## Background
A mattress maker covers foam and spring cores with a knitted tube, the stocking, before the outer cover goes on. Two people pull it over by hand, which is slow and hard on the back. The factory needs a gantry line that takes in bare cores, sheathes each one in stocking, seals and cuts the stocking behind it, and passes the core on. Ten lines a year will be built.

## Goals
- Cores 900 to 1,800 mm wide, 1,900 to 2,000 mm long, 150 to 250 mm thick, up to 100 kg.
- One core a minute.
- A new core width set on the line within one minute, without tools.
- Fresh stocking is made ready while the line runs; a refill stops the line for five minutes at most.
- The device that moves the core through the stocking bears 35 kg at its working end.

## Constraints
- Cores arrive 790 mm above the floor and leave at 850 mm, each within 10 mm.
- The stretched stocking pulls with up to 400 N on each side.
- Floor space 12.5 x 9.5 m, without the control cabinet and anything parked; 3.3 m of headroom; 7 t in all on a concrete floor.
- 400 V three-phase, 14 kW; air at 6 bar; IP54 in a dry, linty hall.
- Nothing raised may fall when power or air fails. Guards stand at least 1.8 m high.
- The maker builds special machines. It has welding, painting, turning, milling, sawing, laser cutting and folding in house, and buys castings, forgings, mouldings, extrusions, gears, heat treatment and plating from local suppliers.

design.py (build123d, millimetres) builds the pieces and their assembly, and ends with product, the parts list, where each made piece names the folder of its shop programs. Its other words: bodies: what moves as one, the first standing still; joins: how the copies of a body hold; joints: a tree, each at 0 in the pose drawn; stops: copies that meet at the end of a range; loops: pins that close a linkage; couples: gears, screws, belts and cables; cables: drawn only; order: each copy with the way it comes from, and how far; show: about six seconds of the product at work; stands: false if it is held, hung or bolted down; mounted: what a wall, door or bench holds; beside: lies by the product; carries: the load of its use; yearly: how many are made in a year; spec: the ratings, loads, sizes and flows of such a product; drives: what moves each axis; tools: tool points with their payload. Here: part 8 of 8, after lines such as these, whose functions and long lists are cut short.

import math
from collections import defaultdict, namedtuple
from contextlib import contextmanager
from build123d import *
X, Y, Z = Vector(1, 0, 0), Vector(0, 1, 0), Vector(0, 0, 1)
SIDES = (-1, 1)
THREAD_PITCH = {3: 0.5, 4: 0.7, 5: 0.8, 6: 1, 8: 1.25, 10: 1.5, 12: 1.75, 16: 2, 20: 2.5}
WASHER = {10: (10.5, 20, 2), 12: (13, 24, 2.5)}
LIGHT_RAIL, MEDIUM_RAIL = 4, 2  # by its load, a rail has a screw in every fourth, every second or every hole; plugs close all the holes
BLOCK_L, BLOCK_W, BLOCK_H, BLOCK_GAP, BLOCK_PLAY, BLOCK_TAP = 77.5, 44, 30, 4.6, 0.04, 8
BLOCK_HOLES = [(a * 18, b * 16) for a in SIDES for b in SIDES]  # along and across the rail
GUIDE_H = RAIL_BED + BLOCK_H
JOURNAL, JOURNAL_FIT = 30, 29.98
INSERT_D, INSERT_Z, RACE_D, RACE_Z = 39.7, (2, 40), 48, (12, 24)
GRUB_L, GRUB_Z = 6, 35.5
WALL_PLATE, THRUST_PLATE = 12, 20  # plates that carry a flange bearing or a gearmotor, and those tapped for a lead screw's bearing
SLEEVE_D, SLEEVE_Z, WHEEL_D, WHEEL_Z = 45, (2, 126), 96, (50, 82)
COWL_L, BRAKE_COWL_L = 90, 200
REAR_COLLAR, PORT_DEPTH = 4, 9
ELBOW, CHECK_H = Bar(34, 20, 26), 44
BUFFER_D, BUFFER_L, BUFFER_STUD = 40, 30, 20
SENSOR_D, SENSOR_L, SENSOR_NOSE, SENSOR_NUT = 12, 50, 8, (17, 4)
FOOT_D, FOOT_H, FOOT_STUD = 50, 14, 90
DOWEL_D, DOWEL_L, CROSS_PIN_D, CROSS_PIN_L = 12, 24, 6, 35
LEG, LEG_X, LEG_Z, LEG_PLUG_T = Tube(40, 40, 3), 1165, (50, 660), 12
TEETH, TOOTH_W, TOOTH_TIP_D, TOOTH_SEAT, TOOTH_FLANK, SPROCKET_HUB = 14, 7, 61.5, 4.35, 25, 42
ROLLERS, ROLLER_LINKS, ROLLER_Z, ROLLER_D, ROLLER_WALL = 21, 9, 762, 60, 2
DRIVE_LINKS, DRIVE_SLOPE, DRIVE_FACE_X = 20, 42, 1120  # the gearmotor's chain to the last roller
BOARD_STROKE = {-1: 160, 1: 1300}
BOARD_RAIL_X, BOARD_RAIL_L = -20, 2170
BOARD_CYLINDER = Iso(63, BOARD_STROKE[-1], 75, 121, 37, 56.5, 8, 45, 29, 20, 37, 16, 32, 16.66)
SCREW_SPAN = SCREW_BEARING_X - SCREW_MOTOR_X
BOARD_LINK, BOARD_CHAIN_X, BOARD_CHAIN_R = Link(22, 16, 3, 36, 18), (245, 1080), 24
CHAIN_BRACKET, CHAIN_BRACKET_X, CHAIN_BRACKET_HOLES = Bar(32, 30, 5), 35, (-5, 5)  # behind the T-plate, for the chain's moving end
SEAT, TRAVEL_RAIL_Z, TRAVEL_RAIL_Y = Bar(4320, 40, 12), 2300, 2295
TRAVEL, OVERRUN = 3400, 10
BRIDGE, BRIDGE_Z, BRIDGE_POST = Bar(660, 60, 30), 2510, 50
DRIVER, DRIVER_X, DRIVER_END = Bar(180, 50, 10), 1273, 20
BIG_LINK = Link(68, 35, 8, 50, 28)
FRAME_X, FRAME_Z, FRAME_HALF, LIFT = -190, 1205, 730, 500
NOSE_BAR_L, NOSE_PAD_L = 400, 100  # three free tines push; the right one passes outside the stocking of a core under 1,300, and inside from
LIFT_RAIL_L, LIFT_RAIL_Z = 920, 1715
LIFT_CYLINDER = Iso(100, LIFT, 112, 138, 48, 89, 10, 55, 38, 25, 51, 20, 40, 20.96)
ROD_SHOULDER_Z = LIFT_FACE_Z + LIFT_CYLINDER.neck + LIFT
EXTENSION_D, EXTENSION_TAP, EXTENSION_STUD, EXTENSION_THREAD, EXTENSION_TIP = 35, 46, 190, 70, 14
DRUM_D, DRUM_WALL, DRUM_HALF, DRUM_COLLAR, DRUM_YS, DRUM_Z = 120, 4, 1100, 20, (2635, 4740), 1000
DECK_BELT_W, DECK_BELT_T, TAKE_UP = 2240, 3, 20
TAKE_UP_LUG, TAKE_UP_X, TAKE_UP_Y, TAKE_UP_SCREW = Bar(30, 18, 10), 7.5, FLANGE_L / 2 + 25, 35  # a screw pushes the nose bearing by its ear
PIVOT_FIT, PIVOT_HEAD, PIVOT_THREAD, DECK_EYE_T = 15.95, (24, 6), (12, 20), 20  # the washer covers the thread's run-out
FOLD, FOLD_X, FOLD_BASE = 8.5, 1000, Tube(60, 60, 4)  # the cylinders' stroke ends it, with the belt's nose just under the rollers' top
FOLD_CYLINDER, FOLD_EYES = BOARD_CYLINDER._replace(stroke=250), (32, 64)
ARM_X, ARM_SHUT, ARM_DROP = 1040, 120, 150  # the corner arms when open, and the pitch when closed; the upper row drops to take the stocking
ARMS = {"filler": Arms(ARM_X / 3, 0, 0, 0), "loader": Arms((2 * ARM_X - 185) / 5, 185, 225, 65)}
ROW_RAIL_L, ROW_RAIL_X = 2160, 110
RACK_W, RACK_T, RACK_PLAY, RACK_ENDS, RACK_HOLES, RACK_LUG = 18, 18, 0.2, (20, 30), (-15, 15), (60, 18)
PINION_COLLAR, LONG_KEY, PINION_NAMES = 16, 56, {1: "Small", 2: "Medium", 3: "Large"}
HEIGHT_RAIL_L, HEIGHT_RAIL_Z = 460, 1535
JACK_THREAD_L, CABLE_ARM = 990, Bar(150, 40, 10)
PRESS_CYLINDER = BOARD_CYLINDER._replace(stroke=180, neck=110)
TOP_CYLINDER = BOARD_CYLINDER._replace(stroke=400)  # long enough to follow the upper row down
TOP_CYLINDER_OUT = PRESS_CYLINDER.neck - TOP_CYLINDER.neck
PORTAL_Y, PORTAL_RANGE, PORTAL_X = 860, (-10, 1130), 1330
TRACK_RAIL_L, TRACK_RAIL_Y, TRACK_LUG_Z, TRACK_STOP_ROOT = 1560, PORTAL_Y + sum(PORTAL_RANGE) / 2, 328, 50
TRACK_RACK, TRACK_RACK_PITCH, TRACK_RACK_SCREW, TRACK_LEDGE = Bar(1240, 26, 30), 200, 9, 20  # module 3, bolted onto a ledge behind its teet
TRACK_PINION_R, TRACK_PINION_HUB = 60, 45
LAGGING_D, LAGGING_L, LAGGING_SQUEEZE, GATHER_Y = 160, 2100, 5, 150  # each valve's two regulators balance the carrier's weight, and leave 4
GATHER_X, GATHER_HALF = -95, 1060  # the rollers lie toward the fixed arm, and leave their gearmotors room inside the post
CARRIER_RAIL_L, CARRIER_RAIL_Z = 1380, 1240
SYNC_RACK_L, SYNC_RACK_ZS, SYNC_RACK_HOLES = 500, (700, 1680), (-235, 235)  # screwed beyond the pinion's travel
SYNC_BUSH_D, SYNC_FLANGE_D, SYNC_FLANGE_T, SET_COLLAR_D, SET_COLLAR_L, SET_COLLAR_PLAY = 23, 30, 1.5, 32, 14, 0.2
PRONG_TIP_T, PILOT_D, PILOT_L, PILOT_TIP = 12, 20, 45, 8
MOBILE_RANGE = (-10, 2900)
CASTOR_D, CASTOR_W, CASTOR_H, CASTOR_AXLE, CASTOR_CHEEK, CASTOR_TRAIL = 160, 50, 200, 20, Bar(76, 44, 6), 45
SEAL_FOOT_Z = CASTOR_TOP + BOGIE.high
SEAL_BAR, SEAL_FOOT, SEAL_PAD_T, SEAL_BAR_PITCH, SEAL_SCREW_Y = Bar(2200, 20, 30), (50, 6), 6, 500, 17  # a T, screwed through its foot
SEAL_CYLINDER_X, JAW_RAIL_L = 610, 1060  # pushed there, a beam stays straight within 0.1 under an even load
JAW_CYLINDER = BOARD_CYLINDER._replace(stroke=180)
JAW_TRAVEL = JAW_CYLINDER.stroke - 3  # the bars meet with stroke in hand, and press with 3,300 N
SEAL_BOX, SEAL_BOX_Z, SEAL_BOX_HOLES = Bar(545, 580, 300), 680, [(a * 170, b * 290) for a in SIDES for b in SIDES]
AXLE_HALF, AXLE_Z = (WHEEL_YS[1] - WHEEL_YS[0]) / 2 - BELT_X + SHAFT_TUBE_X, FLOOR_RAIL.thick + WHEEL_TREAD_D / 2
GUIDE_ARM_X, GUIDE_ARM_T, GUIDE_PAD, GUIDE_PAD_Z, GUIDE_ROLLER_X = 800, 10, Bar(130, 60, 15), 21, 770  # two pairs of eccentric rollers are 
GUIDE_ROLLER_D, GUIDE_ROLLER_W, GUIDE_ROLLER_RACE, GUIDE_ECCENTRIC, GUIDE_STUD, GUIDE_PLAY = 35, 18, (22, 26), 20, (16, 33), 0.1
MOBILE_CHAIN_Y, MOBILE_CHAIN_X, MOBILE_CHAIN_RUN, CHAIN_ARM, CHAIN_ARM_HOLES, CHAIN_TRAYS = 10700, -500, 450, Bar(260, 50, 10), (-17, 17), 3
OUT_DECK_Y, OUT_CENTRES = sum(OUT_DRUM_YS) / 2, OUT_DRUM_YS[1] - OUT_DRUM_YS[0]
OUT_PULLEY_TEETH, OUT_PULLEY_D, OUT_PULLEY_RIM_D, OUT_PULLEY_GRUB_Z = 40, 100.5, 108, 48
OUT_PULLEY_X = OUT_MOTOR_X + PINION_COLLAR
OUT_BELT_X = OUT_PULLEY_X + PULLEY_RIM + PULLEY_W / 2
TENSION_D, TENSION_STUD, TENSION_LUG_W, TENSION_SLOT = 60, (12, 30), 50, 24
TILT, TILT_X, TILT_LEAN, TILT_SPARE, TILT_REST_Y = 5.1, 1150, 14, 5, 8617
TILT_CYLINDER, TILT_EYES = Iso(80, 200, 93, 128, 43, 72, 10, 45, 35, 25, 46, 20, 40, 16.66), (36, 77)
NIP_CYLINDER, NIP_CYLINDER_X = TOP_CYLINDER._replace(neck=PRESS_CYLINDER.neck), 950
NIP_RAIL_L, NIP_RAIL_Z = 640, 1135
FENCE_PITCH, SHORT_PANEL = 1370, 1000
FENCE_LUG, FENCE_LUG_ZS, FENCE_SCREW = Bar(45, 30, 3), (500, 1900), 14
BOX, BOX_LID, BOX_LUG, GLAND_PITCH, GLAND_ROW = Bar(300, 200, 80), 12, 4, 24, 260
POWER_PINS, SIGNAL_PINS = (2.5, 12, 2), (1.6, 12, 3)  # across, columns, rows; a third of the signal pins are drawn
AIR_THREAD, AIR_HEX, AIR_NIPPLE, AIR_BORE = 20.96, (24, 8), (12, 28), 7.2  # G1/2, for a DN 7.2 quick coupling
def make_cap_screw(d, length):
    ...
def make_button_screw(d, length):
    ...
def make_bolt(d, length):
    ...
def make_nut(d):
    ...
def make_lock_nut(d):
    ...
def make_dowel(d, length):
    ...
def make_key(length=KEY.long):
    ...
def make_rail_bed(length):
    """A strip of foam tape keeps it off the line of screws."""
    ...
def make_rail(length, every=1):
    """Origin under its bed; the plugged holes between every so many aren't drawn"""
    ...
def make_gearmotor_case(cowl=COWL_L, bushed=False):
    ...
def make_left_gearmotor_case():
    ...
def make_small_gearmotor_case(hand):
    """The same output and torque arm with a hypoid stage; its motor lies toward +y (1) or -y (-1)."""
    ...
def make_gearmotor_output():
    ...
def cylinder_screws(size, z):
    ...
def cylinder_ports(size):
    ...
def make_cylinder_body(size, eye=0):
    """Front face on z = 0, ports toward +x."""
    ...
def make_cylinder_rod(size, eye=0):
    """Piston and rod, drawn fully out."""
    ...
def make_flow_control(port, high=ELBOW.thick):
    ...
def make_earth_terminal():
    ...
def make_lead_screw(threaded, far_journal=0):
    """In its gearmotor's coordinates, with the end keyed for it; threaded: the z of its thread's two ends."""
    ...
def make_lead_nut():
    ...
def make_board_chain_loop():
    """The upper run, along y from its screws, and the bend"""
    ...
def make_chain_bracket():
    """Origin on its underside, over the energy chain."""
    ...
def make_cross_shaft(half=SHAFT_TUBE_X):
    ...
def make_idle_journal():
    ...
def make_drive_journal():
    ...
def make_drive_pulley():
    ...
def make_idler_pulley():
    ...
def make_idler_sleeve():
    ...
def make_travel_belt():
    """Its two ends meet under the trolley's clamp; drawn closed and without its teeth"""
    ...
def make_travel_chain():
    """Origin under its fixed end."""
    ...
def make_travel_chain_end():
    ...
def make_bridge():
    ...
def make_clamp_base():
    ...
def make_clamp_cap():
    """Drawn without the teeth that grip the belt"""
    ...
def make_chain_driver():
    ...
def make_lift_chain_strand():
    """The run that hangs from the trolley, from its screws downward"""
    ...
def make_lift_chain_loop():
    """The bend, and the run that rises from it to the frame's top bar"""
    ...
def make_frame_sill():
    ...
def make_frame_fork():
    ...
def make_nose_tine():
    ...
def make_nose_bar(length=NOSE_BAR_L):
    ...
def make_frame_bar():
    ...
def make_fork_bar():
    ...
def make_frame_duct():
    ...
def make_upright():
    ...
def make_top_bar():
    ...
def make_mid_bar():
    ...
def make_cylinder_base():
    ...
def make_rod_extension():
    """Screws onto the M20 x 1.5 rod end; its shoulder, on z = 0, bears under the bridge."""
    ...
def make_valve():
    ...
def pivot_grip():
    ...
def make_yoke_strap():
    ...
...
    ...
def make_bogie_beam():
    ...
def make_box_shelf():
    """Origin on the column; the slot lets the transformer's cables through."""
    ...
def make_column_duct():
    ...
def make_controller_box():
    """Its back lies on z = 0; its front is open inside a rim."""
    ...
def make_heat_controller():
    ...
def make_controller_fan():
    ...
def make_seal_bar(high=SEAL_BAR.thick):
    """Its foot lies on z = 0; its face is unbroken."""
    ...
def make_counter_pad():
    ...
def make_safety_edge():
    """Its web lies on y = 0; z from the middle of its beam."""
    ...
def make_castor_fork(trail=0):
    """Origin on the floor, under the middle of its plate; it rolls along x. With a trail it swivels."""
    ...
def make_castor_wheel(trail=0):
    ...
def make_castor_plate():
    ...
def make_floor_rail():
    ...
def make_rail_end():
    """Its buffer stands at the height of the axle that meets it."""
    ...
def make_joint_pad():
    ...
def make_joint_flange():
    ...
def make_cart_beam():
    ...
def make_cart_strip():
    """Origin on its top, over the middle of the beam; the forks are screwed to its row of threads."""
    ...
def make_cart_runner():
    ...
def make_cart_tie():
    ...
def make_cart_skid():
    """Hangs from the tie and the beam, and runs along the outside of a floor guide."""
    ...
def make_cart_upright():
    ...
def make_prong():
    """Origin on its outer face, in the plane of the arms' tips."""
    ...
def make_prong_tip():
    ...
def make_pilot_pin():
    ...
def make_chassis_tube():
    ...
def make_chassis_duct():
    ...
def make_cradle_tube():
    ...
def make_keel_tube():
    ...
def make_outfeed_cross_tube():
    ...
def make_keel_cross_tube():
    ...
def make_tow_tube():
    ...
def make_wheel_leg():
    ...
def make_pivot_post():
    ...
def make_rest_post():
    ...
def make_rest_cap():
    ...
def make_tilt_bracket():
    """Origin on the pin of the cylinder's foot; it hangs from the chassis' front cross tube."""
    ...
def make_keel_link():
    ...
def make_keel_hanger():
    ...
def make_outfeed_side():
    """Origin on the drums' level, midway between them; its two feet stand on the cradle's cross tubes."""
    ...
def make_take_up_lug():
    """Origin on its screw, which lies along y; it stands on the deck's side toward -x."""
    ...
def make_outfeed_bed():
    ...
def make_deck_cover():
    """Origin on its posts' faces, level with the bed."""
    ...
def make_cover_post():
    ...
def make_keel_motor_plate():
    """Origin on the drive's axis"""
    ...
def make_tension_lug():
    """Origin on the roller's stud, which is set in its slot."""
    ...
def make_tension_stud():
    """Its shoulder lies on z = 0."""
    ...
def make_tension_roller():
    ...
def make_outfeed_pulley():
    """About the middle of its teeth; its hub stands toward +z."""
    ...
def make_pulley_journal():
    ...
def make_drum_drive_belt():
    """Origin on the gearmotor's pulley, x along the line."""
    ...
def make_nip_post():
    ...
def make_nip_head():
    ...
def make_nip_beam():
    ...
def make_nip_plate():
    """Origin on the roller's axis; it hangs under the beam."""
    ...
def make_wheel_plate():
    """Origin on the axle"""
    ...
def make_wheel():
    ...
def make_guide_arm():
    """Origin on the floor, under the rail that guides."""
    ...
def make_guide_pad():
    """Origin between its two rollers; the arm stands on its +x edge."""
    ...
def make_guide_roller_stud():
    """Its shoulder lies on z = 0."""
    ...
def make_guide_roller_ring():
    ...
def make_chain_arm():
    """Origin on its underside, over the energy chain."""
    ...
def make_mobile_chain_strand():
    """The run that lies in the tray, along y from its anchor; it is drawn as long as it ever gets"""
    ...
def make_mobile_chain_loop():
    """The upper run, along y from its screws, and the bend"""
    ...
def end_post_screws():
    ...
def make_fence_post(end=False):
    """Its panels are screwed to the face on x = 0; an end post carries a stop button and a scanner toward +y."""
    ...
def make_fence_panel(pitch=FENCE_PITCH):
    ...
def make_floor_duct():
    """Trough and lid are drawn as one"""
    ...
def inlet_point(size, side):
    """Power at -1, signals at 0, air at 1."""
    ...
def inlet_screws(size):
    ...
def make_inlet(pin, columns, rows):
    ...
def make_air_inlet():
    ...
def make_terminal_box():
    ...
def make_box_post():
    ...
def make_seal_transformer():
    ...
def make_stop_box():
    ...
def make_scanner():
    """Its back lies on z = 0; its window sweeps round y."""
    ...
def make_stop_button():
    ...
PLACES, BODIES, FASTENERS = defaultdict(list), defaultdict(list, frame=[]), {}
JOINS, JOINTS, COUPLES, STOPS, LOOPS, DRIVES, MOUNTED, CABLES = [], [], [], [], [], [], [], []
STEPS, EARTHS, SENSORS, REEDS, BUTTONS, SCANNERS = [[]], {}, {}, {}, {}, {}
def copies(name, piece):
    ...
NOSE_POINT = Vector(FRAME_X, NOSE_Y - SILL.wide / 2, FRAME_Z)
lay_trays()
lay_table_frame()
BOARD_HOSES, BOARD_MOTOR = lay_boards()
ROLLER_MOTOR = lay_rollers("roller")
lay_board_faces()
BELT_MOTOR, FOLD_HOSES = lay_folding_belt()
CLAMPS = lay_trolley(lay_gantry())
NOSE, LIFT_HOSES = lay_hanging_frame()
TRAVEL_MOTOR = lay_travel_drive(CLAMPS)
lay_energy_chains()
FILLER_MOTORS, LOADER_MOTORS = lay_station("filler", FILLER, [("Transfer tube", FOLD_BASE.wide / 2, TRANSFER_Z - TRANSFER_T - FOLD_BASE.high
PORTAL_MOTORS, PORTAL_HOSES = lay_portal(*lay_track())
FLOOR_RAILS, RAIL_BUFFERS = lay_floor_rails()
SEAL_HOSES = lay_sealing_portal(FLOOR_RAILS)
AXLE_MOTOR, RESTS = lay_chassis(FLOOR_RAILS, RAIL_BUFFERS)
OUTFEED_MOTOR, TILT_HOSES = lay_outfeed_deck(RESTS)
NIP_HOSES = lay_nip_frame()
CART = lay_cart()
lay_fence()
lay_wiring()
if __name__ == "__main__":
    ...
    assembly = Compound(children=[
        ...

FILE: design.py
        *copies("Clamp base", make_clamp_base()),  # Clamp base
        *copies("Chain driver", make_chain_driver()),  # Chain driver
        *copies("Frame sill", make_frame_sill()),  # Frame sill
        *copies("Frame bar", make_frame_bar()),  # Frame bar
        *copies("Frame fork", make_frame_fork()),  # Frame fork
        *copies("Fork bar", make_fork_bar()),  # Fork bar
        *copies("Nose tine", make_nose_tine()),  # Nose tine
        *copies("Nose bar", make_nose_bar()),  # Nose bar
        *copies("Upright", make_upright()),  # Upright
        *copies("Top bar", make_top_bar()),  # Top bar
        *copies("Mid bar", make_mid_bar()),  # Mid bar
        *copies("Cylinder base", make_cylinder_base()),  # Cylinder base
        *copies("Lift rail bed", make_rail_bed(LIFT_RAIL_L)),  # Lift rail bed
        *copies("Lift rail", make_rail(LIFT_RAIL_L, MEDIUM_RAIL)),  # Lift rail
        *copies("Lift cylinder body", make_cylinder_body(LIFT_CYLINDER)),  # Lift cylinder body
        *copies("Lift cylinder rod", make_cylinder_rod(LIFT_CYLINDER)),  # Lift cylinder rod
        *copies("Rod extension", make_rod_extension()),  # Rod extension
        *copies("Bridge", make_bridge()),  # Bridge
        *copies("Bolt M12x50", make_bolt(12, 50)),  # Bolt M12x50
        *copies("Lock nut M20", make_lock_nut(20)),  # Lock nut M20
        *copies("Large flow control with check", make_flow_control(LIFT_CYLINDER.port, CHECK_H)),  # Large flow control with check
        *copies("Large flow control", make_flow_control(LIFT_CYLINDER.port)),  # Large flow control
        *copies("Frame duct", make_frame_duct()),  # Frame duct
        *copies("Cross shaft", make_cross_shaft()),  # Cross shaft
        *copies("Idle journal", make_idle_journal()),  # Idle journal
        *copies("Drive journal", make_drive_journal()),  # Drive journal
        *copies("Drive pulley", make_drive_pulley()),  # Drive pulley
        *copies("Travel gearmotor case", make_gearmotor_case(BRAKE_COWL_L, True)),  # Travel gearmotor case
        *copies("Travel gearmotor output", make_gearmotor_output()),  # Travel gearmotor output
        *copies("Idler sleeve", make_idler_sleeve()),  # Idler sleeve
        *copies("Idler pulley", make_idler_pulley()),  # Idler pulley
        *copies("Bolt M16x100", make_bolt(16, 100)),  # Bolt M16x100
        *copies("Nut M16", make_nut(16)),  # Nut M16
        *copies("Bolt M8x50", make_bolt(8, 50)),  # Bolt M8x50
        *copies("Travel belt", make_travel_belt()),  # Travel belt
        *copies("Clamp cap", make_clamp_cap()),  # Clamp cap
        *copies("Cap screw M6x25", make_cap_screw(6, 25)),  # Cap screw M6x25
        *copies("Travel chain", make_travel_chain()),  # Travel chain
        *copies("Travel chain end", make_travel_chain_end()),  # Travel chain end
        *copies("Lift chain loop", make_lift_chain_loop()),  # Lift chain loop
        *copies("Lift chain strand", make_lift_chain_strand()),  # Lift chain strand
        *copies("Column inner", make_column_inner()),  # Column inner
        *copies("Transfer tube", make_transfer_tube()),  # Transfer tube
        *copies("Station header", make_station_header()),  # Station header
        *copies("Station sill", make_station_sill()),  # Station sill
        *copies("Column tube", make_column_tube()),  # Column tube
        *copies("Column outer", make_column_outer()),  # Column outer
        *copies("Station pad", make_station_pad()),  # Station pad
        *copies("Transfer plate", make_transfer_plate()),  # Transfer plate
        *copies("Jack plate", make_jack_plate()),  # Jack plate
        *copies("Fixed pad", make_fixed_pad()),  # Fixed pad
        *copies("Height rail bed", make_rail_bed(HEIGHT_RAIL_L)),  # Height rail bed
        *copies("Height rail", make_rail(HEIGHT_RAIL_L)),  # Height rail
        *copies("Row cheek", make_row_cheek()),  # Row cheek
        *copies("Row beam", make_row_beam()),  # Row beam
        *copies("Pad shim", make_pad_shim()),  # Pad shim
        *copies("Row rail bed", make_rail_bed(ROW_RAIL_L)),  # Row rail bed
        *copies("Row rail", make_rail(ROW_RAIL_L, MEDIUM_RAIL)),  # Row rail
        *copies("Arm slide", make_arm_slide()),  # Arm slide
        *copies("Corner arm", make_corner_arm()),  # Corner arm
        *copies("Corner cap", make_corner_cap()),  # Corner cap
        *copies("Corner tip", make_corner_tip()),  # Corner tip
        *copies("Large rack lug", make_rack_lug(3)),  # Large rack lug
        *copies("Large rack", make_rack(3)),  # Large rack
        *copies("Cap screw M6x30", make_cap_screw(6, 30)),  # Cap screw M6x30
        *copies("Corner slide", make_corner_slide()),  # Corner slide
        *copies("Inner arm", make_inner_arm()),  # Inner arm
        *copies("Inner cap", make_inner_cap()),  # Inner cap
        *copies("Inner tip", make_inner_tip()),  # Inner tip
        *copies("Medium rack lug", make_rack_lug(2)),  # Medium rack lug
        *copies("Medium rack", make_rack(2)),  # Medium rack
        *copies("Button screw M8x10", make_button_screw(8, 10)),  # Button screw M8x10
        *copies("Small rack lug", make_rack_lug(1)),  # Small rack lug
        *copies("Small rack", make_rack(1)),  # Small rack
        *copies("Rack guide", make_rack_guide()),  # Rack guide
        *copies("Row motor plate", make_row_motor_plate()),  # Row motor plate
        *copies("Width gearmotor case", make_gearmotor_case()),  # Width gearmotor case
        *copies("Width gearmotor output", make_gearmotor_output()),  # Width gearmotor output
        *copies("Pinion shaft", make_pinion_shaft()),  # Pinion shaft
        *copies("Long key", make_key(LONG_KEY)),  # Long key
        *copies("Large pinion", make_pinion(3)),  # Large pinion
        *copies("Medium pinion", make_pinion(2)),  # Medium pinion
        *copies("Small pinion", make_pinion(1)),  # Small pinion
        *copies("Cap screw M8x25", make_cap_screw(8, 25)),  # Cap screw M8x25
        *copies("Dowel", make_dowel(DOWEL_D, DOWEL_L)),  # Dowel
        *copies("Jack nut", make_lead_nut()),  # Jack nut
        *copies("Jack screw", make_lead_screw((-THRUST_PLATE - INSERT_Z[1] - JACK_THREAD_L, -THRUST_PLATE - INSERT_Z[1]))),  # Jack screw
        *copies("Jack gearmotor case", make_gearmotor_case()),  # Jack gearmotor case
        *copies("Jack gearmotor output", make_gearmotor_output()),  # Jack gearmotor output
        *copies("Cable arm", make_cable_arm()),  # Cable arm
        *copies("Track tube", make_track_tube()),  # Track tube
        *copies("Track cross tube", make_track_cross_tube()),  # Track cross tube
        *copies("Track leg", make_track_leg()),  # Track leg
        *copies("Track stop", make_track_stop()),  # Track stop
        *copies("Rack ledge", make_rack_ledge()),  # Rack ledge
        *copies("Track duct", make_track_duct()),  # Track duct
        *copies("Track rail bed", make_rail_bed(TRACK_RAIL_L)),  # Track rail bed
        *copies("Track rail", make_rail(TRACK_RAIL_L, LIGHT_RAIL)),  # Track rail
        *copies("Floor guide", make_floor_guide()),  # Floor guide
        *copies("Track rack", make_track_rack()),  # Track rack
        *copies("Cap screw M6x45", make_cap_screw(6, 45)),  # Cap screw M6x45
        *copies("Portal post", make_portal_post()),  # Portal post
        *copies("Portal beam", make_portal_beam()),  # Portal beam
        *copies("Portal shoe", make_portal_shoe()),  # Portal shoe
        *copies("Shoe gusset", make_shoe_gusset()),  # Shoe gusset
        *copies("Press cylinder body", make_cylinder_body(PRESS_CYLINDER)),  # Press cylinder body
        *copies("Press cylinder rod", make_cylinder_rod(PRESS_CYLINDER)),  # Press cylinder rod
        *copies("Top cylinder body", make_cylinder_body(TOP_CYLINDER)),  # Top cylinder body
        *copies("Top cylinder rod", make_cylinder_rod(TOP_CYLINDER)),  # Top cylinder rod
        *copies("Track gearmotor case", make_gearmotor_case()),  # Track gearmotor case
        *copies("Track gearmotor output", make_gearmotor_output()),  # Track gearmotor output
        *copies("Track pinion", make_track_pinion()),  # Track pinion
        *copies("Carrier rail bed", make_rail_bed(CARRIER_RAIL_L)),  # Carrier rail bed
        *copies("Carrier rail", make_rail(CARRIER_RAIL_L, MEDIUM_RAIL)),  # Carrier rail
        *copies("Roller beam", make_roller_beam()),  # Roller beam
        *copies("Carrier end", make_carrier_end()),  # Carrier end
        *copies("Carrier lug", make_carrier_lug()),  # Carrier lug
        *copies("Sync lug", make_sync_lug()),  # Sync lug
        *copies("Sync bush", make_sync_bush()),  # Sync bush
        *copies("Roller lagging", make_roller_lagging()),  # Roller lagging
        *copies("Sync shaft", make_sync_shaft()),  # Sync shaft
        *copies("Set collar", make_set_collar()),  # Set collar
        *copies("Sync pinion", make_sync_pinion()),  # Sync pinion
        *copies("Cross pin", make_dowel(CROSS_PIN_D, CROSS_PIN_L)),  # Cross pin
        *copies("Sync rack", make_sync_rack()),  # Sync rack
        *copies("Sensor foot", make_sensor_foot()),  # Sensor foot
        *copies("Sensor post", make_sensor_post()),  # Sensor post
        *copies("Seal column inner", make_seal_column_inner()),  # Seal column inner
        *copies("Seal column outer", make_seal_column_outer()),  # Seal column outer
        *copies("Column duct", make_column_duct()),  # Column duct
        *copies("Jaw rail bed", make_rail_bed(JAW_RAIL_L)),  # Jaw rail bed
        *copies("Jaw rail", make_rail(JAW_RAIL_L, LIGHT_RAIL)),  # Jaw rail
        *copies("Jaw beam", make_jaw_beam()),  # Jaw beam
        *copies("Counter bar", make_seal_bar(SEAL_BAR.thick - SEAL_PAD_T)),  # Counter bar
        *copies("Counter pad", make_counter_pad()),  # Counter pad
        *copies("Jaw valve", make_valve()),  # Jaw valve
        *copies("Seal bar", make_seal_bar()),  # Seal bar
        *copies("Safety edge", make_safety_edge()),  # Safety edge
        *copies("Chain arm", make_chain_arm()),  # Chain arm
        *copies("Wheel plate", make_wheel_plate()),  # Wheel plate
        *copies("Guide arm", make_guide_arm()),  # Guide arm
        *copies("Guide pad", make_guide_pad()),  # Guide pad
        *copies("Guide roller ring", make_guide_roller_ring()),  # Guide roller ring
        *copies("Guide roller stud", make_guide_roller_stud()),  # Guide roller stud
        *copies("Stop box", make_stop_box()),  # Stop box
        *copies("Stop button", make_stop_button()),  # Stop button
        *copies("Wheel", make_wheel()),  # Wheel
        *copies("Axle gearmotor case", make_gearmotor_case(bushed=True)),  # Axle gearmotor case
        *copies("Axle gearmotor output", make_gearmotor_output()),  # Axle gearmotor output
        *copies("Mobile chain strand", make_mobile_chain_strand()),  # Mobile chain strand
        *copies("Mobile chain loop", make_mobile_chain_loop()),  # Mobile chain loop
        *copies("Cap screw M6x16", make_cap_screw(6, 16)),  # Cap screw M6x16
        *copies("Fence end post", make_fence_post(True)),  # Fence end post
        *copies("Fence post", make_fence_post()),  # Fence post
        *copies("Fence panel", make_fence_panel()),  # Fence panel
        *copies("Scanner", make_scanner()),  # Scanner
        *copies("Short fence panel", make_fence_panel(SHORT_PANEL)),  # Short fence panel
        *copies("Chain bracket", make_chain_bracket()),  # Chain bracket
        *copies("Board chain loop", make_board_chain_loop()),  # Board chain loop
        *copies("Yoke strap", make_yoke_strap()),  # Yoke strap

        *copies("Torque lug", make_torque_lug()),  # Torque lug
        *copies("Inner sleeve", make_inner_sleeve()),  # Inner sleeve
        *copies("Corner sleeve", make_corner_sleeve()),  # Corner sleeve
        *copies("Twin tie", make_twin_tie()),  # Twin tie
        *copies("Roller plate", make_roller_plate()),  # Roller plate
        *copies("Pack eye", make_pack_eye()),  # Pack eye
        *copies("Floor guide foot", make_floor_guide_foot()),  # Floor guide foot
        *copies("Bogie beam", make_bogie_beam()),  # Bogie beam
        *copies("Box shelf", make_box_shelf()),  # Box shelf
        *copies("Controller box", make_controller_box()),  # Controller box
        *copies("Heat controller", make_heat_controller()),  # Heat controller
        *copies("Controller fan", make_controller_fan()),  # Controller fan
        *copies("Castor fork", make_castor_fork()),  # Castor fork
        *copies("Castor wheel", make_castor_wheel()),  # Castor wheel
        *copies("Castor plate", make_castor_plate()),  # Castor plate
        *copies("Floor rail", make_floor_rail()),  # Floor rail
        *copies("Rail end", make_rail_end()),  # Rail end
        *copies("Joint pad", make_joint_pad()),  # Joint pad
        *copies("Joint flange", make_joint_flange()),  # Joint flange
        *copies("Cart beam", make_cart_beam()),  # Cart beam
        *copies("Cart strip", make_cart_strip()),  # Cart strip
        *copies("Cart runner", make_cart_runner()),  # Cart runner
        *copies("Cart tie", make_cart_tie()),  # Cart tie
        *copies("Cart skid", make_cart_skid()),  # Cart skid
        *copies("Cart upright", make_cart_upright()),  # Cart upright
        *copies("Prong", make_prong()),  # Prong
        *copies("Prong tip", make_prong_tip()),  # Prong tip
        *copies("Pilot pin", make_pilot_pin()),  # Pilot pin
        *copies("Chassis tube", make_chassis_tube()),  # Chassis tube
        *copies("Chassis duct", make_chassis_duct()),  # Chassis duct
        *copies("Cradle tube", make_cradle_tube()),  # Cradle tube
        *copies("Keel tube", make_keel_tube()),  # Keel tube
        *copies("Outfeed cross tube", make_outfeed_cross_tube()),  # Outfeed cross tube
        *copies("Keel cross tube", make_keel_cross_tube()),  # Keel cross tube
        *copies("Tow tube", make_tow_tube()),  # Tow tube
        *copies("Wheel leg", make_wheel_leg()),  # Wheel leg
        *copies("Pivot post", make_pivot_post()),  # Pivot post
        *copies("Rest post", make_rest_post()),  # Rest post
        *copies("Rest cap", make_rest_cap()),  # Rest cap
        *copies("Tilt bracket", make_tilt_bracket()),  # Tilt bracket
        *copies("Keel link", make_keel_link()),  # Keel link
        *copies("Keel hanger", make_keel_hanger()),  # Keel hanger
        *copies("Outfeed side", make_outfeed_side()),  # Outfeed side
        *copies("Outfeed bed", make_outfeed_bed()),  # Outfeed bed
        *copies("Deck cover", make_deck_cover()),  # Deck cover
        *copies("Cover post", make_cover_post()),  # Cover post
        *copies("Keel motor plate", make_keel_motor_plate()),  # Keel motor plate
        *copies("Tension lug", make_tension_lug()),  # Tension lug
        *copies("Tension stud", make_tension_stud()),  # Tension stud
        *copies("Tension roller", make_tension_roller()),  # Tension roller
        *copies("Outfeed pulley", make_outfeed_pulley()),  # Outfeed pulley
        *copies("Pulley journal", make_pulley_journal()),  # Pulley journal
        *copies("Drum drive belt", make_drum_drive_belt()),  # Drum drive belt
        *copies("Nip post", make_nip_post()),  # Nip post
        *copies("Nip head", make_nip_head()),  # Nip head
        *copies("Nip beam", make_nip_beam()),  # Nip beam
        *copies("Nip plate", make_nip_plate()),  # Nip plate
        *copies("Box post", make_box_post()),  # Box post
        *copies("Take-up lug", make_take_up_lug()),  # Take-up lug
        *copies("Nose pad", make_nose_bar(NOSE_PAD_L)),  # Nose pad
        *copies("Seal column tube", make_column_tube(SEAL_FOOT_Z)),  # Seal column tube
        *copies("Gather tube", make_drum_tube(GATHER_HALF)),  # Gather tube
        *copies("Axle tube", make_cross_shaft(AXLE_HALF)),  # Axle tube
        *copies("Swivel castor fork", make_castor_fork(CASTOR_TRAIL)),  # Swivel castor fork
        *copies("Swivel castor wheel", make_castor_wheel(CASTOR_TRAIL)),  # Swivel castor wheel
        *copies("Outfeed belt", make_deck_belt(OUT_CENTRES)),  # Outfeed belt
        *copies("Small loader rack", make_rack(1, "loader")),  # Small loader rack
        *copies("Medium loader rack", make_rack(2, "loader")),  # Medium loader rack
        *copies("Large loader rack", make_rack(3, "loader")),  # Large loader rack
        *copies("Jaw cylinder body", make_cylinder_body(JAW_CYLINDER)),  # Jaw cylinder body
        *copies("Jaw cylinder rod", make_cylinder_rod(JAW_CYLINDER)),  # Jaw cylinder rod
        *copies("Nip cylinder body", make_cylinder_body(NIP_CYLINDER)),  # Nip cylinder body
        *copies("Nip cylinder rod", make_cylinder_rod(NIP_CYLINDER)),  # Nip cylinder rod
        *copies("Tilt cylinder body", make_cylinder_body(TILT_CYLINDER, TILT_EYES[0])),  # Tilt cylinder body
        *copies("Tilt cylinder rod", make_cylinder_rod(TILT_CYLINDER, TILT_EYES[1])),  # Tilt cylinder rod
        *copies("Nip rail bed", make_rail_bed(NIP_RAIL_L)),  # Nip rail bed
        *copies("Nip rail", make_rail(NIP_RAIL_L, MEDIUM_RAIL)),  # Nip rail
        *copies("Button screw M6x70", make_button_screw(6, 70)),  # Button screw M6x70
        *copies("Cap screw M3x8", make_cap_screw(3, 8)),  # Cap screw M3x8
        *copies("Cap screw M8x35", make_cap_screw(8, TAKE_UP_SCREW)),  # Cap screw M8x35
        *copies("Belt gearmotor left case", make_left_gearmotor_case()),  # Belt gearmotor left case
        *copies("Gather gearmotor case", make_small_gearmotor_case(1)),  # Gather gearmotor case
        *copies("Gather gearmotor left case", make_small_gearmotor_case(-1)),  # Gather gearmotor left case
        *copies("Gather gearmotor output", make_gearmotor_output()),  # Gather gearmotor output
        *copies("Floor duct", make_floor_duct()),  # Floor duct
        *copies("Terminal box", make_terminal_box()),  # Terminal box
        *copies("Mains inlet", make_inlet(*POWER_PINS)),  # Mains inlet
        *copies("Signal inlet", make_inlet(*SIGNAL_PINS)),  # Signal inlet
        *copies("Cap screw M4x10", make_cap_screw(4, 10)),  # Cap screw M4x10
        *copies("Air inlet", make_air_inlet()),  # Air inlet
        *copies("Seal transformer", make_seal_transformer()),  # Seal transformer
        *copies("Earth terminal", make_earth_terminal()),  # Earth terminal
    ])


# ---------------------------------------------------------------- what each piece is
STEEL, GREY, DARK, ZINC = "mild steel S235", "#85878a paint", "#4b4d4f paint", "zinc steel"
PIECES = {}


def made(material, finish, *names):
    PIECES.update({name: {"folder": name.lower().replace(" ", "_").replace("-", "_"), "material": material, "finish": finish} for name in names})


def bought(name, sold_as, material, finish, grams, **more):
    PIECES[name] = {"bought": sold_as, "material": material, "finish": finish, "grams": round(grams), **more}


def thread(d, start, way, length, male=False, pitch=None):
    return {"male": male, "d": d, "pitch": pitch or THREAD_PITCH[d], "from": list(start), "to": list(Vector(start) + way * length)}


def bought_gearmotor(name, sold_as, grams):
    sold_as += ", terminal box with cable gland"
    bought(f"{name} case", sold_as, "aluminium", "#2f434e paint", grams)
    bought(f"{name} output", sold_as, "steel C45", "blackened steel", 1500)


def bought_cylinder(name, size, grams, rod_grams, eyes=False, extra=""):
    sold_as = f"ISO 15552 air cylinder {size.bore} x {size.stroke}, magnetic piston, cushioned, {round(math.pi * size.bore ** 2 * 0.15)} N at 6 bar" + ", with swivel eye and rod eye" * eyes + extra
    ends = [thread(size.screw, p, way, 2 * size.screw) for z, way in ((0, -Z), (-size.body - size.stroke, Z)) for p in cylinder_screws(size, z)]
    bought(f"{name} body", sold_as, "aluminium", "anodised aluminium", grams, threads=ends + [thread(size.port, p, -X, PORT_DEPTH + 2, pitch=PIPE_PITCH[size.port]) for p in cylinder_ports(size)])
    bought(f"{name} rod", sold_as, "chromed steel C45", "chrome", rod_grams, threads=[] if eyes else [thread(size.thread, (0, 0, size.neck + size.stroke), Z, size.thread_l, True, 1.5)])


def bought_rail(name, length):
    bought(name, GUIDE, "bearing steel", "ground steel", 2.2 * length)
    bought(f"{name} bed", "steel-filled epoxy chocking resin, poured in place", "epoxy resin", "#55585a plastic", 0.12 * length)


PIPE_PITCH = {16.66: 1.337, 20.96: 1.814}  # G3/8 and G1/2
GUIDE = "profile rail and carriage 20, standard, cut to length, 17.8 kN"
FLANGE_UNIT = "oval flanged bearing unit UCFL206, shaft 30, with grub screws"
bought("Guide block", GUIDE, "bearing steel", "ground steel", 300, threads=[thread(5, (a, b, GUIDE_H), -Z, BLOCK_TAP) for a, b in BLOCK_HOLES])
bought("Flange bearing", FLANGE_UNIT, "cast iron", "black paint", 790)
bought("Bearing insert", FLANGE_UNIT, "bearing steel 100Cr6", "blackened steel", 140, threads=[thread(6, (0, INSERT_D / 2, GRUB_Z), -Y, (INSERT_D - JOURNAL) / 2)])
bought("Key", "parallel key DIN 6885 A 8 x 7 x 40", "steel C45", "steel", 17)
bought("Buffer", "rubber buffer 40 x 30, M8 stud", "rubber", "black rubber", 70, threads=[thread(8, (0, 0, 0), -Z, BUFFER_STUD, True)])
bought("Reed switch", "reed switch for a cylinder's slot, 24 V, with clamp screw", "PA6", "black plastic", 10)
bought("Levelling foot", "levelling foot M12 x 70, base 50, 450 kg", "steel", ZINC, 140, threads=[thread(12, (0, 0, FOOT_STUD), -Z, FOOT_STUD - FOOT_H - 8, True)])
for name, sold_as in (("Limit switch", "inductive proximity switch M12 x 1, 24 V PNP"), ("Photo eye", "laser photoelectric sensor M12 x 1 with background suppression, 24 V PNP")):
    bought(name, sold_as, "brass", "black plastic", 35, threads=[thread(12, (0, 0, 0), -Z, SENSOR_NOSE, True, 1)])
for name, pipe, port in (("Large flow control", "G1/2", 20.96), ("Flow control", "G3/8", 16.66)):
    stub = [thread(port, (0, 0, 0), -Z, PORT_DEPTH, True, PIPE_PITCH[port])]
    bought(name, f"one-way flow control elbow {pipe} for 8 mm hose, with a 4 mm pilot tapping", "brass", "black plastic", 60, threads=stub)
    bought(f"{name} with check", f"one-way flow control elbow {pipe} with pilot-operated check valve and manual release, for 8 mm hose", "brass", "black plastic", 130, threads=stub)
bought("Torque bush", "bonded rubber bush 10 x 20, steel sleeves 16 and 20 long", "steel", "blackened steel", 20)
PIECES["Dowel"], PIECES["Cross pin"] = {"bought": f"ISO2338 {DOWEL_D}x{DOWEL_L}"}, {"bought": f"ISO2338 {CROSS_PIN_D}x{CROSS_PIN_L}"}
PIECES["Rod nut"] = {"bought": "ISO4032 M16x1.5"}
bought("Earth terminal", "crimp ring terminal M6 for a 6 mm2 earth wire", "copper", "tinned copper", 2)
AXIS_SENSORS = "with absolute encoder and geared end switches"
made(STEEL, "blackened steel", "End washer")
made(STEEL, GREY, "Earth tab")

made(STEEL, GREY, "Table leg", "Leg plug", "Table end beam", "Table low tie", "Table long tie", "Table spine", "Table duct", "Chain ledge", "Table rail beam", "Table middle beam", "Side rail")
made(STEEL, GREY, "Chain guard", "Guard end", "Chain trough", "Drive guard", "Drive guard end", "Cylinder gusset", "Chain bracket")
made(STEEL, GREY, "Roller motor plate", "Screw motor plate", "Screw bearing plate", "Board cylinder plate", "T-plate", "Board backing", "Backing plug", "Board tie", "Tie plug", "Rod lug", "Nut lug")
made(STEEL, "steel", "Roller tube")
made("structural steel S355", "steel", "Plain head", "Sprocket head")
made("free-cutting steel 11SMnPb30", "blackened steel", "Roller pin")
made("steel C45", "blackened steel", "Sprocket shaft")
made("phenolic laminate", "#7a4a2c plastic", "Side board")
PIECES["Leg plug"]["threads"] = [thread(12, (0, 0, 0), -Z, LEG_PLUG_T)]
PIECES["Roller bearing outer"] = PIECES["Roller bearing inner"] = {"bought": "BEARING 6202"}
for name, links in (("Roller chain", ROLLER_LINKS), ("Drive chain", DRIVE_LINKS)):
    bought(name, f"roller chain 08B-1, {2 * links + TEETH} pitches, with joining link", "steel", "blackened steel", 8.9 * (2 * links + TEETH))
bought_rail("Board rail", BOARD_RAIL_L)
bought_cylinder("Board cylinder", BOARD_CYLINDER, 1950, 900)
bought_gearmotor("Roller gearmotor", "hollow-shaft spiroid worm gear motor 0.55 kW, 400 V, 13:1, 107 rpm, 40 N m", 13000)
bought_gearmotor("Screw gearmotor", f"hollow-shaft spiroid worm gear motor 0.55 kW, 400 V, 5:1, 280 rpm, 16 N m, {AXIS_SENSORS}", 13000)
BOARD_SCREW = "trapezoidal lead screw Tr36 x 6 with two shouldered journals and flanged bronze nut"
bought("Board screw", BOARD_SCREW, "steel C45", "steel", 6.7 * (SCREW_SPAN + SLEEVE_Z[1]))
bought("Board nut", BOARD_SCREW, "bronze", "bronze", 650)
bought("Board chain", "energy chain 16 x 22", "PA6", "black plastic", 200)
bought("Board chain loop", "energy chain 16 x 22", "PA6", "black plastic", 45, threads=[thread(3, (x, 0, 0), -Z, BOARD_LINK.wall) for x in CHAIN_BRACKET_HOLES])

made(STEEL, GREY, "Post", "Post foot", "Splice flange", "Post cleat", "Post head", "Post cap", "Long beam", "Front beam", "Rear beam", "Rail seat", "Stop lug", "Buffer pad", "Switch lug", "Box strap", "Button plate", "Chain shelf", "Trunking boss")
made(STEEL, GREY, "Bearing plate", "Idler plate", "Jack lug", "Trolley beam", "Trolley end", "Hanger tube", "Hanger", "Hanger gusset", "Hanger tie", "Bridge post", "Bridge", "Clamp base", "Chain driver")
made(STEEL, GREY, "Frame sill", "Frame fork", "Nose tine", "Nose bar", "Nose pad", "Frame bar", "Fork bar", "Upright", "Top bar", "Mid bar", "Cylinder base", "Valve panel")
made(STEEL, DARK, "Cross shaft", "Axle tube")
made("structural steel S355", DARK, "Idle journal", "Drive journal")
made("galvanised steel DX51D", ZINC, "Trunking", "Front duct", "Frame duct")
made("steel C45", "blackened steel", "Rod extension")
PIECES["Rod extension"]["threads"] = [thread(20, (0, 0, ROD_SHOULDER_Z - BRIDGE_Z), Z, LIFT_CYLINDER.thread_l, pitch=1.5), thread(20, (0, 0, EXTENSION_THREAD), -Z, EXTENSION_THREAD - BRIDGE.thick + 10, True)]
bought_rail("Travel rail", SEAT.long)
bought_rail("Lift rail", LIFT_RAIL_L)
bought_cylinder("Lift cylinder", LIFT_CYLINDER, 5900, 2900)
bought_gearmotor("Travel gearmotor", "hollow-shaft spiroid worm gear motor 0.75 kW, 400 V, 20:1, 70 rpm, 80 N m, with spring brake and encoder", 18000)
bought("Drive pulley", "timing pulley HTD 8M, 44 teeth, bore 30, keyway", "steel", "blackened steel", 2900)
IDLER = "toothed idler pulley HTD 8M, 44 teeth, on two sealed ball bearings and a sleeve"
bought("Idler pulley", IDLER, "steel", "blackened steel", 2300)
bought("Idler sleeve", IDLER, "steel", "steel", 480)
bought("Clamp cap", "toothed clamp plate for an HTD 8M belt, 25 wide", "aluminium", "aluminium", 130)
bought("Travel belt", "rubber timing belt HTD 8M, 25 wide, steel cords, cut to length", "rubber", "black rubber", 1700, flexible=True)
bought("Travel chain", "energy chain 35 x 68 with end brackets", "PA6", "black plastic", 3200)
bought("Travel chain end", "energy chain 35 x 68 with end brackets", "PA6", "black plastic", 60, threads=[thread(6, (0, s * DRIVER.wide / 4, 0), X, DRIVER_END - 2) for s in SIDES])
for name in ("Lift chain strand", "Lift chain loop"):
    bought(name, "energy chain 35 x 68, hanging, with end brackets", "PA6", "black plastic", 600)
bought("Valve", "pneumatic solenoid valve 5/3, G3/8, 24 V DC, two coils, with a pressure regulator for each outlet and Y fittings", "aluminium", "anodised aluminium", 700)
bought("Jaw valve", "pneumatic safety solenoid valve 5/2, G3/8, 24 V DC, spring return, with a second coil that switches from a low to the full pressure, and Y fittings", "aluminium", "anodised aluminium", 700)
bought("Junction box", "fieldbus I/O box 24 V, IP65, eight glands", "PC", "#b9bcba plastic", 300)

made(STEEL, GREY, "Fold runner", "Fold cross tube", "Fold leg", "Fold leg cap", "Clevis lug", "Deck eye", "Deck side", "Bed tube", "Bed strip", "Deck yoke", "Slider bed", "Yoke strap", "Torque lug", "Take-up lug")
made(STEEL, DARK, "Drum tube", "Gather tube")
made("structural steel S355", DARK, "Drum journal", "Drum drive journal", "Pulley journal")
made("steel C45", "blackened steel", "Pivot pin")
PIECES["Pivot pin"]["threads"] = [thread(PIVOT_THREAD[0], (0, 0, -pivot_grip() - PIVOT_THREAD[1]), Z, PIVOT_THREAD[1] - WASHER[PIVOT_THREAD[0]][2], True)]
bought("Deck belt", f"rubber conveyor belt 3 mm, {DECK_BELT_W} wide, with two K10 V-guides and hinged lacing", "rubber", "#39423c rubber", 33000, flexible=True)
bought_cylinder("Fold cylinder", FOLD_CYLINDER, 2600, 1400, True)
bought_gearmotor("Belt gearmotor", "hollow-shaft spiroid worm gear motor 0.75 kW, 400 V, 20:1, 70 rpm, 80 N m", 15000)

made(STEEL, GREY, "Column outer", "Transfer tube", "Transfer plate", "Cable arm", "Column inner", "Column tube", "Station pad", "Station header", "Station sill", "Fixed pad", "Jack plate", "Row beam", "Row cheek", "Row motor plate")
made("stainless steel 304", "stainless steel", "Arm slide", "Corner slide", "Inner arm", "Corner arm", "Inner cap", "Corner cap", "Inner tip", "Corner tip", "Small rack lug", "Medium rack lug", "Large rack lug", "Rack guide", "Twin tie")
made("ABS", "black plastic", "Inner sleeve", "Corner sleeve")
made("galvanised steel DX51D", ZINC, "Pad shim")
made("steel C45", "blackened steel", "Pinion shaft")
for level, size in PINION_NAMES.items():
    sold_as = f"rack and pinion set, module 2, {30 * level} teeth, bore 30 with keyway"
    bought(f"{size} pinion", sold_as, "steel C45", "blackened steel", 440 * level ** 2 - 110)
    for name, station in ((f"{size} rack", "filler"), (f"{size} loader rack", "loader")):
        bought(name, sold_as, "steel C45", "blackened steel", 2.6 * (rack_reach(level, station) + sum(RACK_ENDS)))
bought("Long key", "parallel key DIN 6885 A 8 x 7 x 56", "steel C45", "steel", 24)
bought_rail("Row rail", ROW_RAIL_L)
bought_rail("Height rail", HEIGHT_RAIL_L)
bought_gearmotor("Width gearmotor", f"hollow-shaft helical and spiroid worm gear motor 0.18 kW, eight poles, 400 V, 200:1, 3.5 rpm, 90 N m, {AXIS_SENSORS}", 13000)
bought_gearmotor("Jack gearmotor", f"hollow-shaft spiroid worm gear motor 0.18 kW, eight poles, 400 V, 7.5:1, 92 rpm, 14 N m, {AXIS_SENSORS}", 12000)
JACK_SCREW = "trapezoidal lead screw Tr36 x 6 with one shouldered journal and flanged bronze nut"
bought("Jack screw", JACK_SCREW, "steel C45", "steel", 6.7 * JACK_THREAD_L + 1000)
bought("Jack nut", JACK_SCREW, "bronze", "bronze", 650)

made(STEEL, GREY, "Carrier end", "Roller beam", "Jaw beam", "Roller plate", "Track tube", "Track cross tube", "Track leg", "Track stop", "Floor guide", "Floor guide foot")
made(STEEL, GREY, "Portal shoe", "Shoe gusset", "Carrier lug", "Portal beam", "Portal post", "Seal column inner", "Seal column outer", "Seal column tube", "Column duct", "Bogie beam", "Box shelf")
made(STEEL, GREY, "Rack ledge", "Track duct", "Sensor foot", "Sensor post", "Sync lug")
made("steel C45", "steel", "Sync shaft")
bought("Roller lagging", f"foam rubber roller sleeve {LAGGING_D} x {DRUM_D}, cut to length", "foam", "#3a3c3c rubber", 1.8 * LAGGING_L)
SYNC_SET = "rack and pinion set, module 2, 24 teeth, hub bore 20, cross-drilled"
bought("Sync rack", SYNC_SET, "steel C45", "blackened steel", 2.8 * SYNC_RACK_L)
bought("Sync pinion", SYNC_SET, "steel C45", "blackened steel", 340)
bought("Sync bush", "flanged plain bush 20 x 23 x 11.5, PTFE-lined", "bronze", "bronze", 13)
bought("Set collar", "set collar DIN 705 A 20", "steel", "blackened steel", 50, threads=[thread(6, (SET_COLLAR_D / 2, 0, 0), -X, GRUB_L)])
TRACK_SET = "rack and pinion set, module 3, 40 teeth, hub bore 30 with keyway"
bought("Track rack", TRACK_SET, "steel C45", "blackened steel", 6 * TRACK_RACK.long)
bought("Track pinion", TRACK_SET, "steel C45", "blackened steel", 2650)
bought("Seal bar", "impulse sealing bar 2200 mm, 110 V 4 kW, with two heating strips, a cutting wire between them, PTFE tape and thermal fuse", "aluminium", "anodised aluminium", 5000)
COUNTER_BAR = "counter bar 2200 mm for an impulse sealing bar, with a 6 mm silicone pad"
bought("Counter bar", COUNTER_BAR, "aluminium", "anodised aluminium", 3900)
bought("Counter pad", COUNTER_BAR, "silicone", "#9c3b28 rubber", 300)
bought("Safety edge", "safety contact edge 15 x 30, 2200 mm, 24 V, two channels, on its mounting rail", "rubber", "black rubber", 1800)
bought_rail("Track rail", TRACK_RAIL_L)
bought_rail("Carrier rail", CARRIER_RAIL_L)
bought_rail("Jaw rail", JAW_RAIL_L)
bought_cylinder("Press cylinder", PRESS_CYLINDER, 2100, 1100, extra=f", rod lengthened by {TOP_CYLINDER_OUT}")
bought_cylinder("Jaw cylinder", JAW_CYLINDER, 2100, 950)
bought_gearmotor("Gather gearmotor", "hollow-shaft hypoid gear motor 0.37 kW, two poles, 400 V, 40:1, 70 rpm, 42 N m", 8500)
PIECES["Gather gearmotor left case"] = PIECES["Gather gearmotor case"]
bought("Pack eye", "laser distance sensor, 2 m, 24 V, 4 to 20 mA, in its housing with a cable gland", "aluminium", "anodised aluminium", 450)
bought("Controller box", "steel enclosure 390 x 350 x 200, open-fronted, with five cable glands", "steel", GREY, 5500)
HEAT_CONTROLLER = "impulse sealing temperature controller 110 V 30 A, IP54, with cut-out and cooling fan"
bought("Heat controller", HEAT_CONTROLLER, "aluminium", "#7d8d90 paint", 2400)
bought("Controller fan", HEAT_CONTROLLER, "PA6", "black plastic", 120)
bought_cylinder("Top cylinder", TOP_CYLINDER, 2900, 1500)
bought_gearmotor("Track gearmotor", f"hollow-shaft spiroid worm gear motor 0.37 kW, six poles, 400 V, 25:1, 36 rpm, 65 N m, {AXIS_SENSORS}", 12000)

made(STEEL, GREY, "Castor plate", "Rail end", "Joint pad", "Joint flange", "Cart beam", "Cart strip", "Cart runner", "Cart tie", "Cart skid", "Cart upright", "Prong", "Prong tip")
made(STEEL, DARK, "Floor rail")
for kind, sold_as, grams in (("Castor", "fixed castor 160 x 50, polyurethane on cast iron, ball bearings, 550 kg", 2900), ("Swivel castor", "swivel castor 160 x 50 with brake, polyurethane on nylon, 300 kg", 700)):
    bought(f"{kind} fork", sold_as, "steel", ZINC, 1700)
    bought(f"{kind} wheel", sold_as, "cast iron" if kind == "Castor" else "PA6", "#9a9c98 plastic", grams)
bought("Pilot pin", "tapered locating pin 20 x 45 with M12 stud", "steel C45", "steel", 80, threads=[thread(12, (0, 0, 0), -Z, PRONG_TIP_T, True)])
made(STEEL, GREY, "Chassis tube", "Outfeed cross tube", "Tow tube", "Wheel leg", "Pivot post", "Rest post", "Rest cap", "Tilt bracket", "Wheel plate", "Guide arm", "Guide pad", "Chain arm", "Box post")
made(STEEL, GREY, "Cradle tube", "Keel tube", "Keel cross tube", "Keel hanger", "Keel motor plate", "Tension lug", "Outfeed side", "Outfeed bed", "Deck cover", "Cover post", "Nip post", "Nip head", "Nip beam", "Nip plate")
made(STEEL, "#c4c6c3 paint", "Chassis duct")
made(STEEL, ZINC, "Keel link")
bought("Outfeed belt", f"rubber conveyor belt 3 mm, {DECK_BELT_W} wide, with two K10 V-guides and hinged lacing", "rubber", "#66645a rubber", 39000, flexible=True)
PIECES["Belt gearmotor left case"] = PIECES["Belt gearmotor case"]
bought("Outfeed pulley", "timing pulley HTD 8M, 40 teeth, bore 30, keyway and set screw hole", "aluminium", "aluminium", 700, threads=[thread(6, (0, TRACK_PINION_HUB / 2, OUT_PULLEY_GRUB_Z + OUT_PULLEY_X - OUT_BELT_X), -Y, (TRACK_PINION_HUB - JOURNAL) / 2)])
bought("Drum drive belt", "rubber timing belt HTD 8M, 25 wide, endless", "rubber", "black rubber", 400, flexible=True)
TENSIONER = "belt tension roller 60 x 32 on sealed ball bearings, with M12 stud"
bought("Tension stud", TENSIONER, "steel", "steel", 160, threads=[thread(TENSION_STUD[0], (0, 0, 0), -Z, TENSION_STUD[1], True)])
bought("Tension roller", TENSIONER, "aluminium", "aluminium", 200)
bought_cylinder("Tilt cylinder", TILT_CYLINDER, 3900, 1900, True)
bought_cylinder("Nip cylinder", NIP_CYLINDER, 2900, 1700, extra=f", rod lengthened by {TOP_CYLINDER_OUT}")
bought_rail("Nip rail", NIP_RAIL_L)
bought_gearmotor("Axle gearmotor", f"hollow-shaft spiroid worm gear motor 0.37 kW, six poles, 400 V, 25:1, 36 rpm, 65 N m, {AXIS_SENSORS}", 12000)
CAM_ROLLER = "eccentric stud track roller KRE 35, sealed"
bought("Guide roller stud", CAM_ROLLER, "bearing steel 100Cr6", "steel", 110, threads=[thread(GUIDE_STUD[0], (0, 0, GUIDE_STUD[1]), -Z, GUIDE_STUD[1] - GUIDE_PAD.thick + 1, True, 1.5)])
bought("Guide roller ring", CAM_ROLLER, "bearing steel 100Cr6", "ground steel", 70)
bought("Mobile chain strand", "energy chain 35 x 68 with end brackets", "PA6", "black plastic", 3400)
bought("Mobile chain loop", "energy chain 35 x 68 with end brackets", "PA6", "black plastic", 1000, threads=[thread(6, (x, 0, 0), -Z, BIG_LINK.wall) for x in CHAIN_ARM_HOLES])
bought("Wheel", "drive wheel 250 x 40, polyurethane on cast iron, bore 30 with keyway, 600 kg", "cast iron", "#9a9c98 plastic", 7000)

FENCE = "#63686a paint"
RIVET_NUTS = [thread(6, (0, s * FENCE_SCREW, z), X, 12) for s in SIDES for z in FENCE_LUG_ZS]
bought("Fence post", "machine guard post 50 x 50 x 2160 with foot and rivet nuts", "steel", FENCE, 6800, threads=RIVET_NUTS)
bought("Fence end post", "machine guard end post 50 x 50 x 2160 with foot and rivet nuts on two faces", "steel", FENCE, 6800, threads=RIVET_NUTS + [thread(5, p, -Y, 12) for p in end_post_screws()])
bought("Short fence panel", "machine guard mesh panel 940 x 1910, mesh 50", "steel", FENCE, 10000)
bought("Fence panel", "machine guard mesh panel 1310 x 1910, mesh 50", "steel", FENCE, 13000)
made("galvanised steel DX51D", ZINC, "Floor tray", "Tray ramp")
made(STEEL, ZINC, "Tray stand")
bought("Floor duct", "slotted cable trunking 200 x 60 with lid, galvanised, 2 m", "steel", ZINC, 8000)

for name, sold_as, finish, grams, size in (
        ("Terminal box", "terminal box 300 x 200 x 80, IP65, with 400 V terminals, earth stud, air manifold and 16 cable glands", "#c4c6c3 paint", 3500, BOX),
        ("Seal transformer", "impulse sealing transformer 400/110 V 4 kVA with fuses and cut-out, in a steel enclosure with terminals, air manifold and cable glands", "#767e82 paint", 48000, SEAL_BOX)):
    bought(name, sold_as, "steel", finish, grams, threads=[thread(AIR_THREAD, inlet_point(size, 1), -Z, BOX_LID, pitch=PIPE_PITCH[AIR_THREAD]), *[thread(4, p, -Z, BOX_LID) for p in inlet_screws(size)]] * (size == BOX))
bought("Mains inlet", "mains inlet plug 24 B, keyed, IP65, 24 pins for 400 V 16 A, and earth", "aluminium", "#8d9092 paint", 420)
bought("Signal inlet", "signal inlet plug 24 B, keyed, IP65, 108 pins for 24 V, encoders, safety circuits and fieldbus", "aluminium", "#8d9092 paint", 420)
bought("Air inlet", "air quick coupling nipple DN 7.2, G1/2", "brass", "brass", 45, threads=[thread(AIR_THREAD, (0, 0, 0), -Z, PORT_DEPTH, True, PIPE_PITCH[AIR_THREAD])])
STOP_STATION = "emergency stop button 40 mm, two NC contacts, 24 V, in its box"
bought("Stop box", STOP_STATION, "PC", "#e2b81c plastic", 150)
bought("Stop button", STOP_STATION, "PC", "#c0281e plastic", 30)
bought("Scanner", "safety laser scanner, 24 V, 4 m protective field, two OSSD outputs", "aluminium", "#e2b81c paint", 600)

product = {
    "name": "Mattress assembly gantry line",
    "yearly": 10,
    "pieces": {**PIECES, **FASTENERS},
    "bodies": BODIES,
    "joins": JOINS,
    "joints": JOINTS,
    "couples": COUPLES,
    "stops": STOPS,
    "loops": LOOPS,
    "drives": DRIVES,
    "tools": [{"on": NOSE, "at": list(NOSE_POINT), "payload_kg": 35}],  # the frame pushes the core and doesn't carry it
    "carries": [{"on": [f"Roller tube-{k + 1}" for k in range(2, ROLLERS - 2)], "newtons": 1000}, {"on": ["Slider bed-1"], "newtons": 1000}, {"on": ["Outfeed bed-1", "Outfeed bed-2"], "newtons": 1000}],
    # The cabinet holds the isolator, a breaker for each circuit, the inverters, the 24 V supply, the safety controller and the air's filter, regulator and dump valve.
    # A screened power cable, a signal cable and an air hose lead from it to the three inlets of each of the four boxes:
    # 400 V, three phases, with earth: one inverter and one 4 x 1.5 cable for each of the 17 gearmotors (0.18 to 0.75 kW, 2 A each at most; 21 pins at the loader);
    #   the same cable has screened pairs for the motor's encoder and end switches, and for the travel drive's brake, which a 24 V relay releases.
    # 400 V, 10 A in pulses, to the seal transformer, which gives the sealing bar's two strips and its cutting wire 110 V, 12 A each, through one controller for the strips and one for the wire.
    # 24 V, 10 A: a fieldbus cable to each of the nine I/O boxes, whose outputs work the valve's two coils and whose inputs read two reed switches for each air axis,
    # Earth: a wire from each box to its frame, and from the gantry to the table and the folding belt; moving frames are earthed through their motors' cables.
    # Six stop buttons, four scanners (at the infeed, at the loader and on both sides of the jaws) and the upper jaw's two safety edges trip the safety controller.
    #   It takes the torque off all inverters, drops the brake, cuts the heater and vents the lift, both belts' cylinders, the nip and the carriers, which the check valves in their ports then hold.
    #   The jaws' valves spring back and open them. The jaws close with under 150 N, and get the full pressure only when their reed switches say that they are shut.
    # Air, 6 bar: an 8 mm hose to each valve and two to each cylinder. Hoses are drawn as cables, so spec lists no flows; ties and clips are left out
    "cables": CABLES,
    "order": STEPS[0],

    # The controller keeps the frame down while its nose is in the filler, and the upper row up while the frame passes.
    "show": [
        {"move": {"lift": LIFT, "rollers": 720, "fold": FOLD, "right board": 570, "portal": PORTAL_RANGE[1], "filler height": -ARM_DROP, "loader height": ARMS["loader"].dropped,
                  **{f"{name} {word} width": width for name, width in (("filler", 175), ("loader", -26)) for word in ("lower", "upper")}}, "seconds": 1.5},
        {"move": {"left board": BOARD_STROKE[-1], "filler height": 0, **{f"{word} carrier": PRESS_CYLINDER.stroke - LAGGING_SQUEEZE for word in ("lower", "upper")}}, "seconds": 0.7},
        {"move": {"rollers": 1800, "deck belt": 720, "upper roller": 720, "lower roller": 720, "portal": 0}, "seconds": 1},
        {"move": {"fold": 0, "tilt": TILT, "deck belt": 1440, "left board": 0, "upper carrier": 0, "lower carrier": 0}, "seconds": 0.6},
        {"move": {"lift": 0, "loader height": ARMS["loader"].dropped - ARM_DROP}, "seconds": 0.6},
        {"move": {"travel": TRAVEL, "deck belt": 2160, "outfeed belt": 1170, "nip": 220}, "seconds": 1.3},
        {"move": {"travel": 0, "outfeed belt": 1690, "nip roller": 400}, "seconds": 0.9},
        {"move": {"upper jaw": JAW_TRAVEL, "lower jaw": JAW_TRAVEL}, "seconds": 0.5},
        {"move": {"upper jaw": 0, "lower jaw": 0, "nip": 0, "outfeed belt": 2160}, "seconds": 0.5},
        {"move": {"tilt": 0, "lower carrier": PRESS_CYLINDER.stroke - LAGGING_SQUEEZE, "upper carrier": PRESS_CYLINDER.stroke - LAGGING_SQUEEZE + ARM_DROP}, "seconds": 0.5},
        {"move": {"mobile conveyor": MOBILE_RANGE[1], "portal": PORTAL_RANGE[1], "upper roller": 0, "lower roller": 0}, "seconds": 1.3},
    ],
    "spec": {"grams": 5500000, "volts": 400, "watts": 14000, "ip": 54},
    "stands": False,
    "beside": CART,
    "mounted": MOUNTED,  # the floor anchors aren't drawn, and the levelling feet only stand on the floor
}
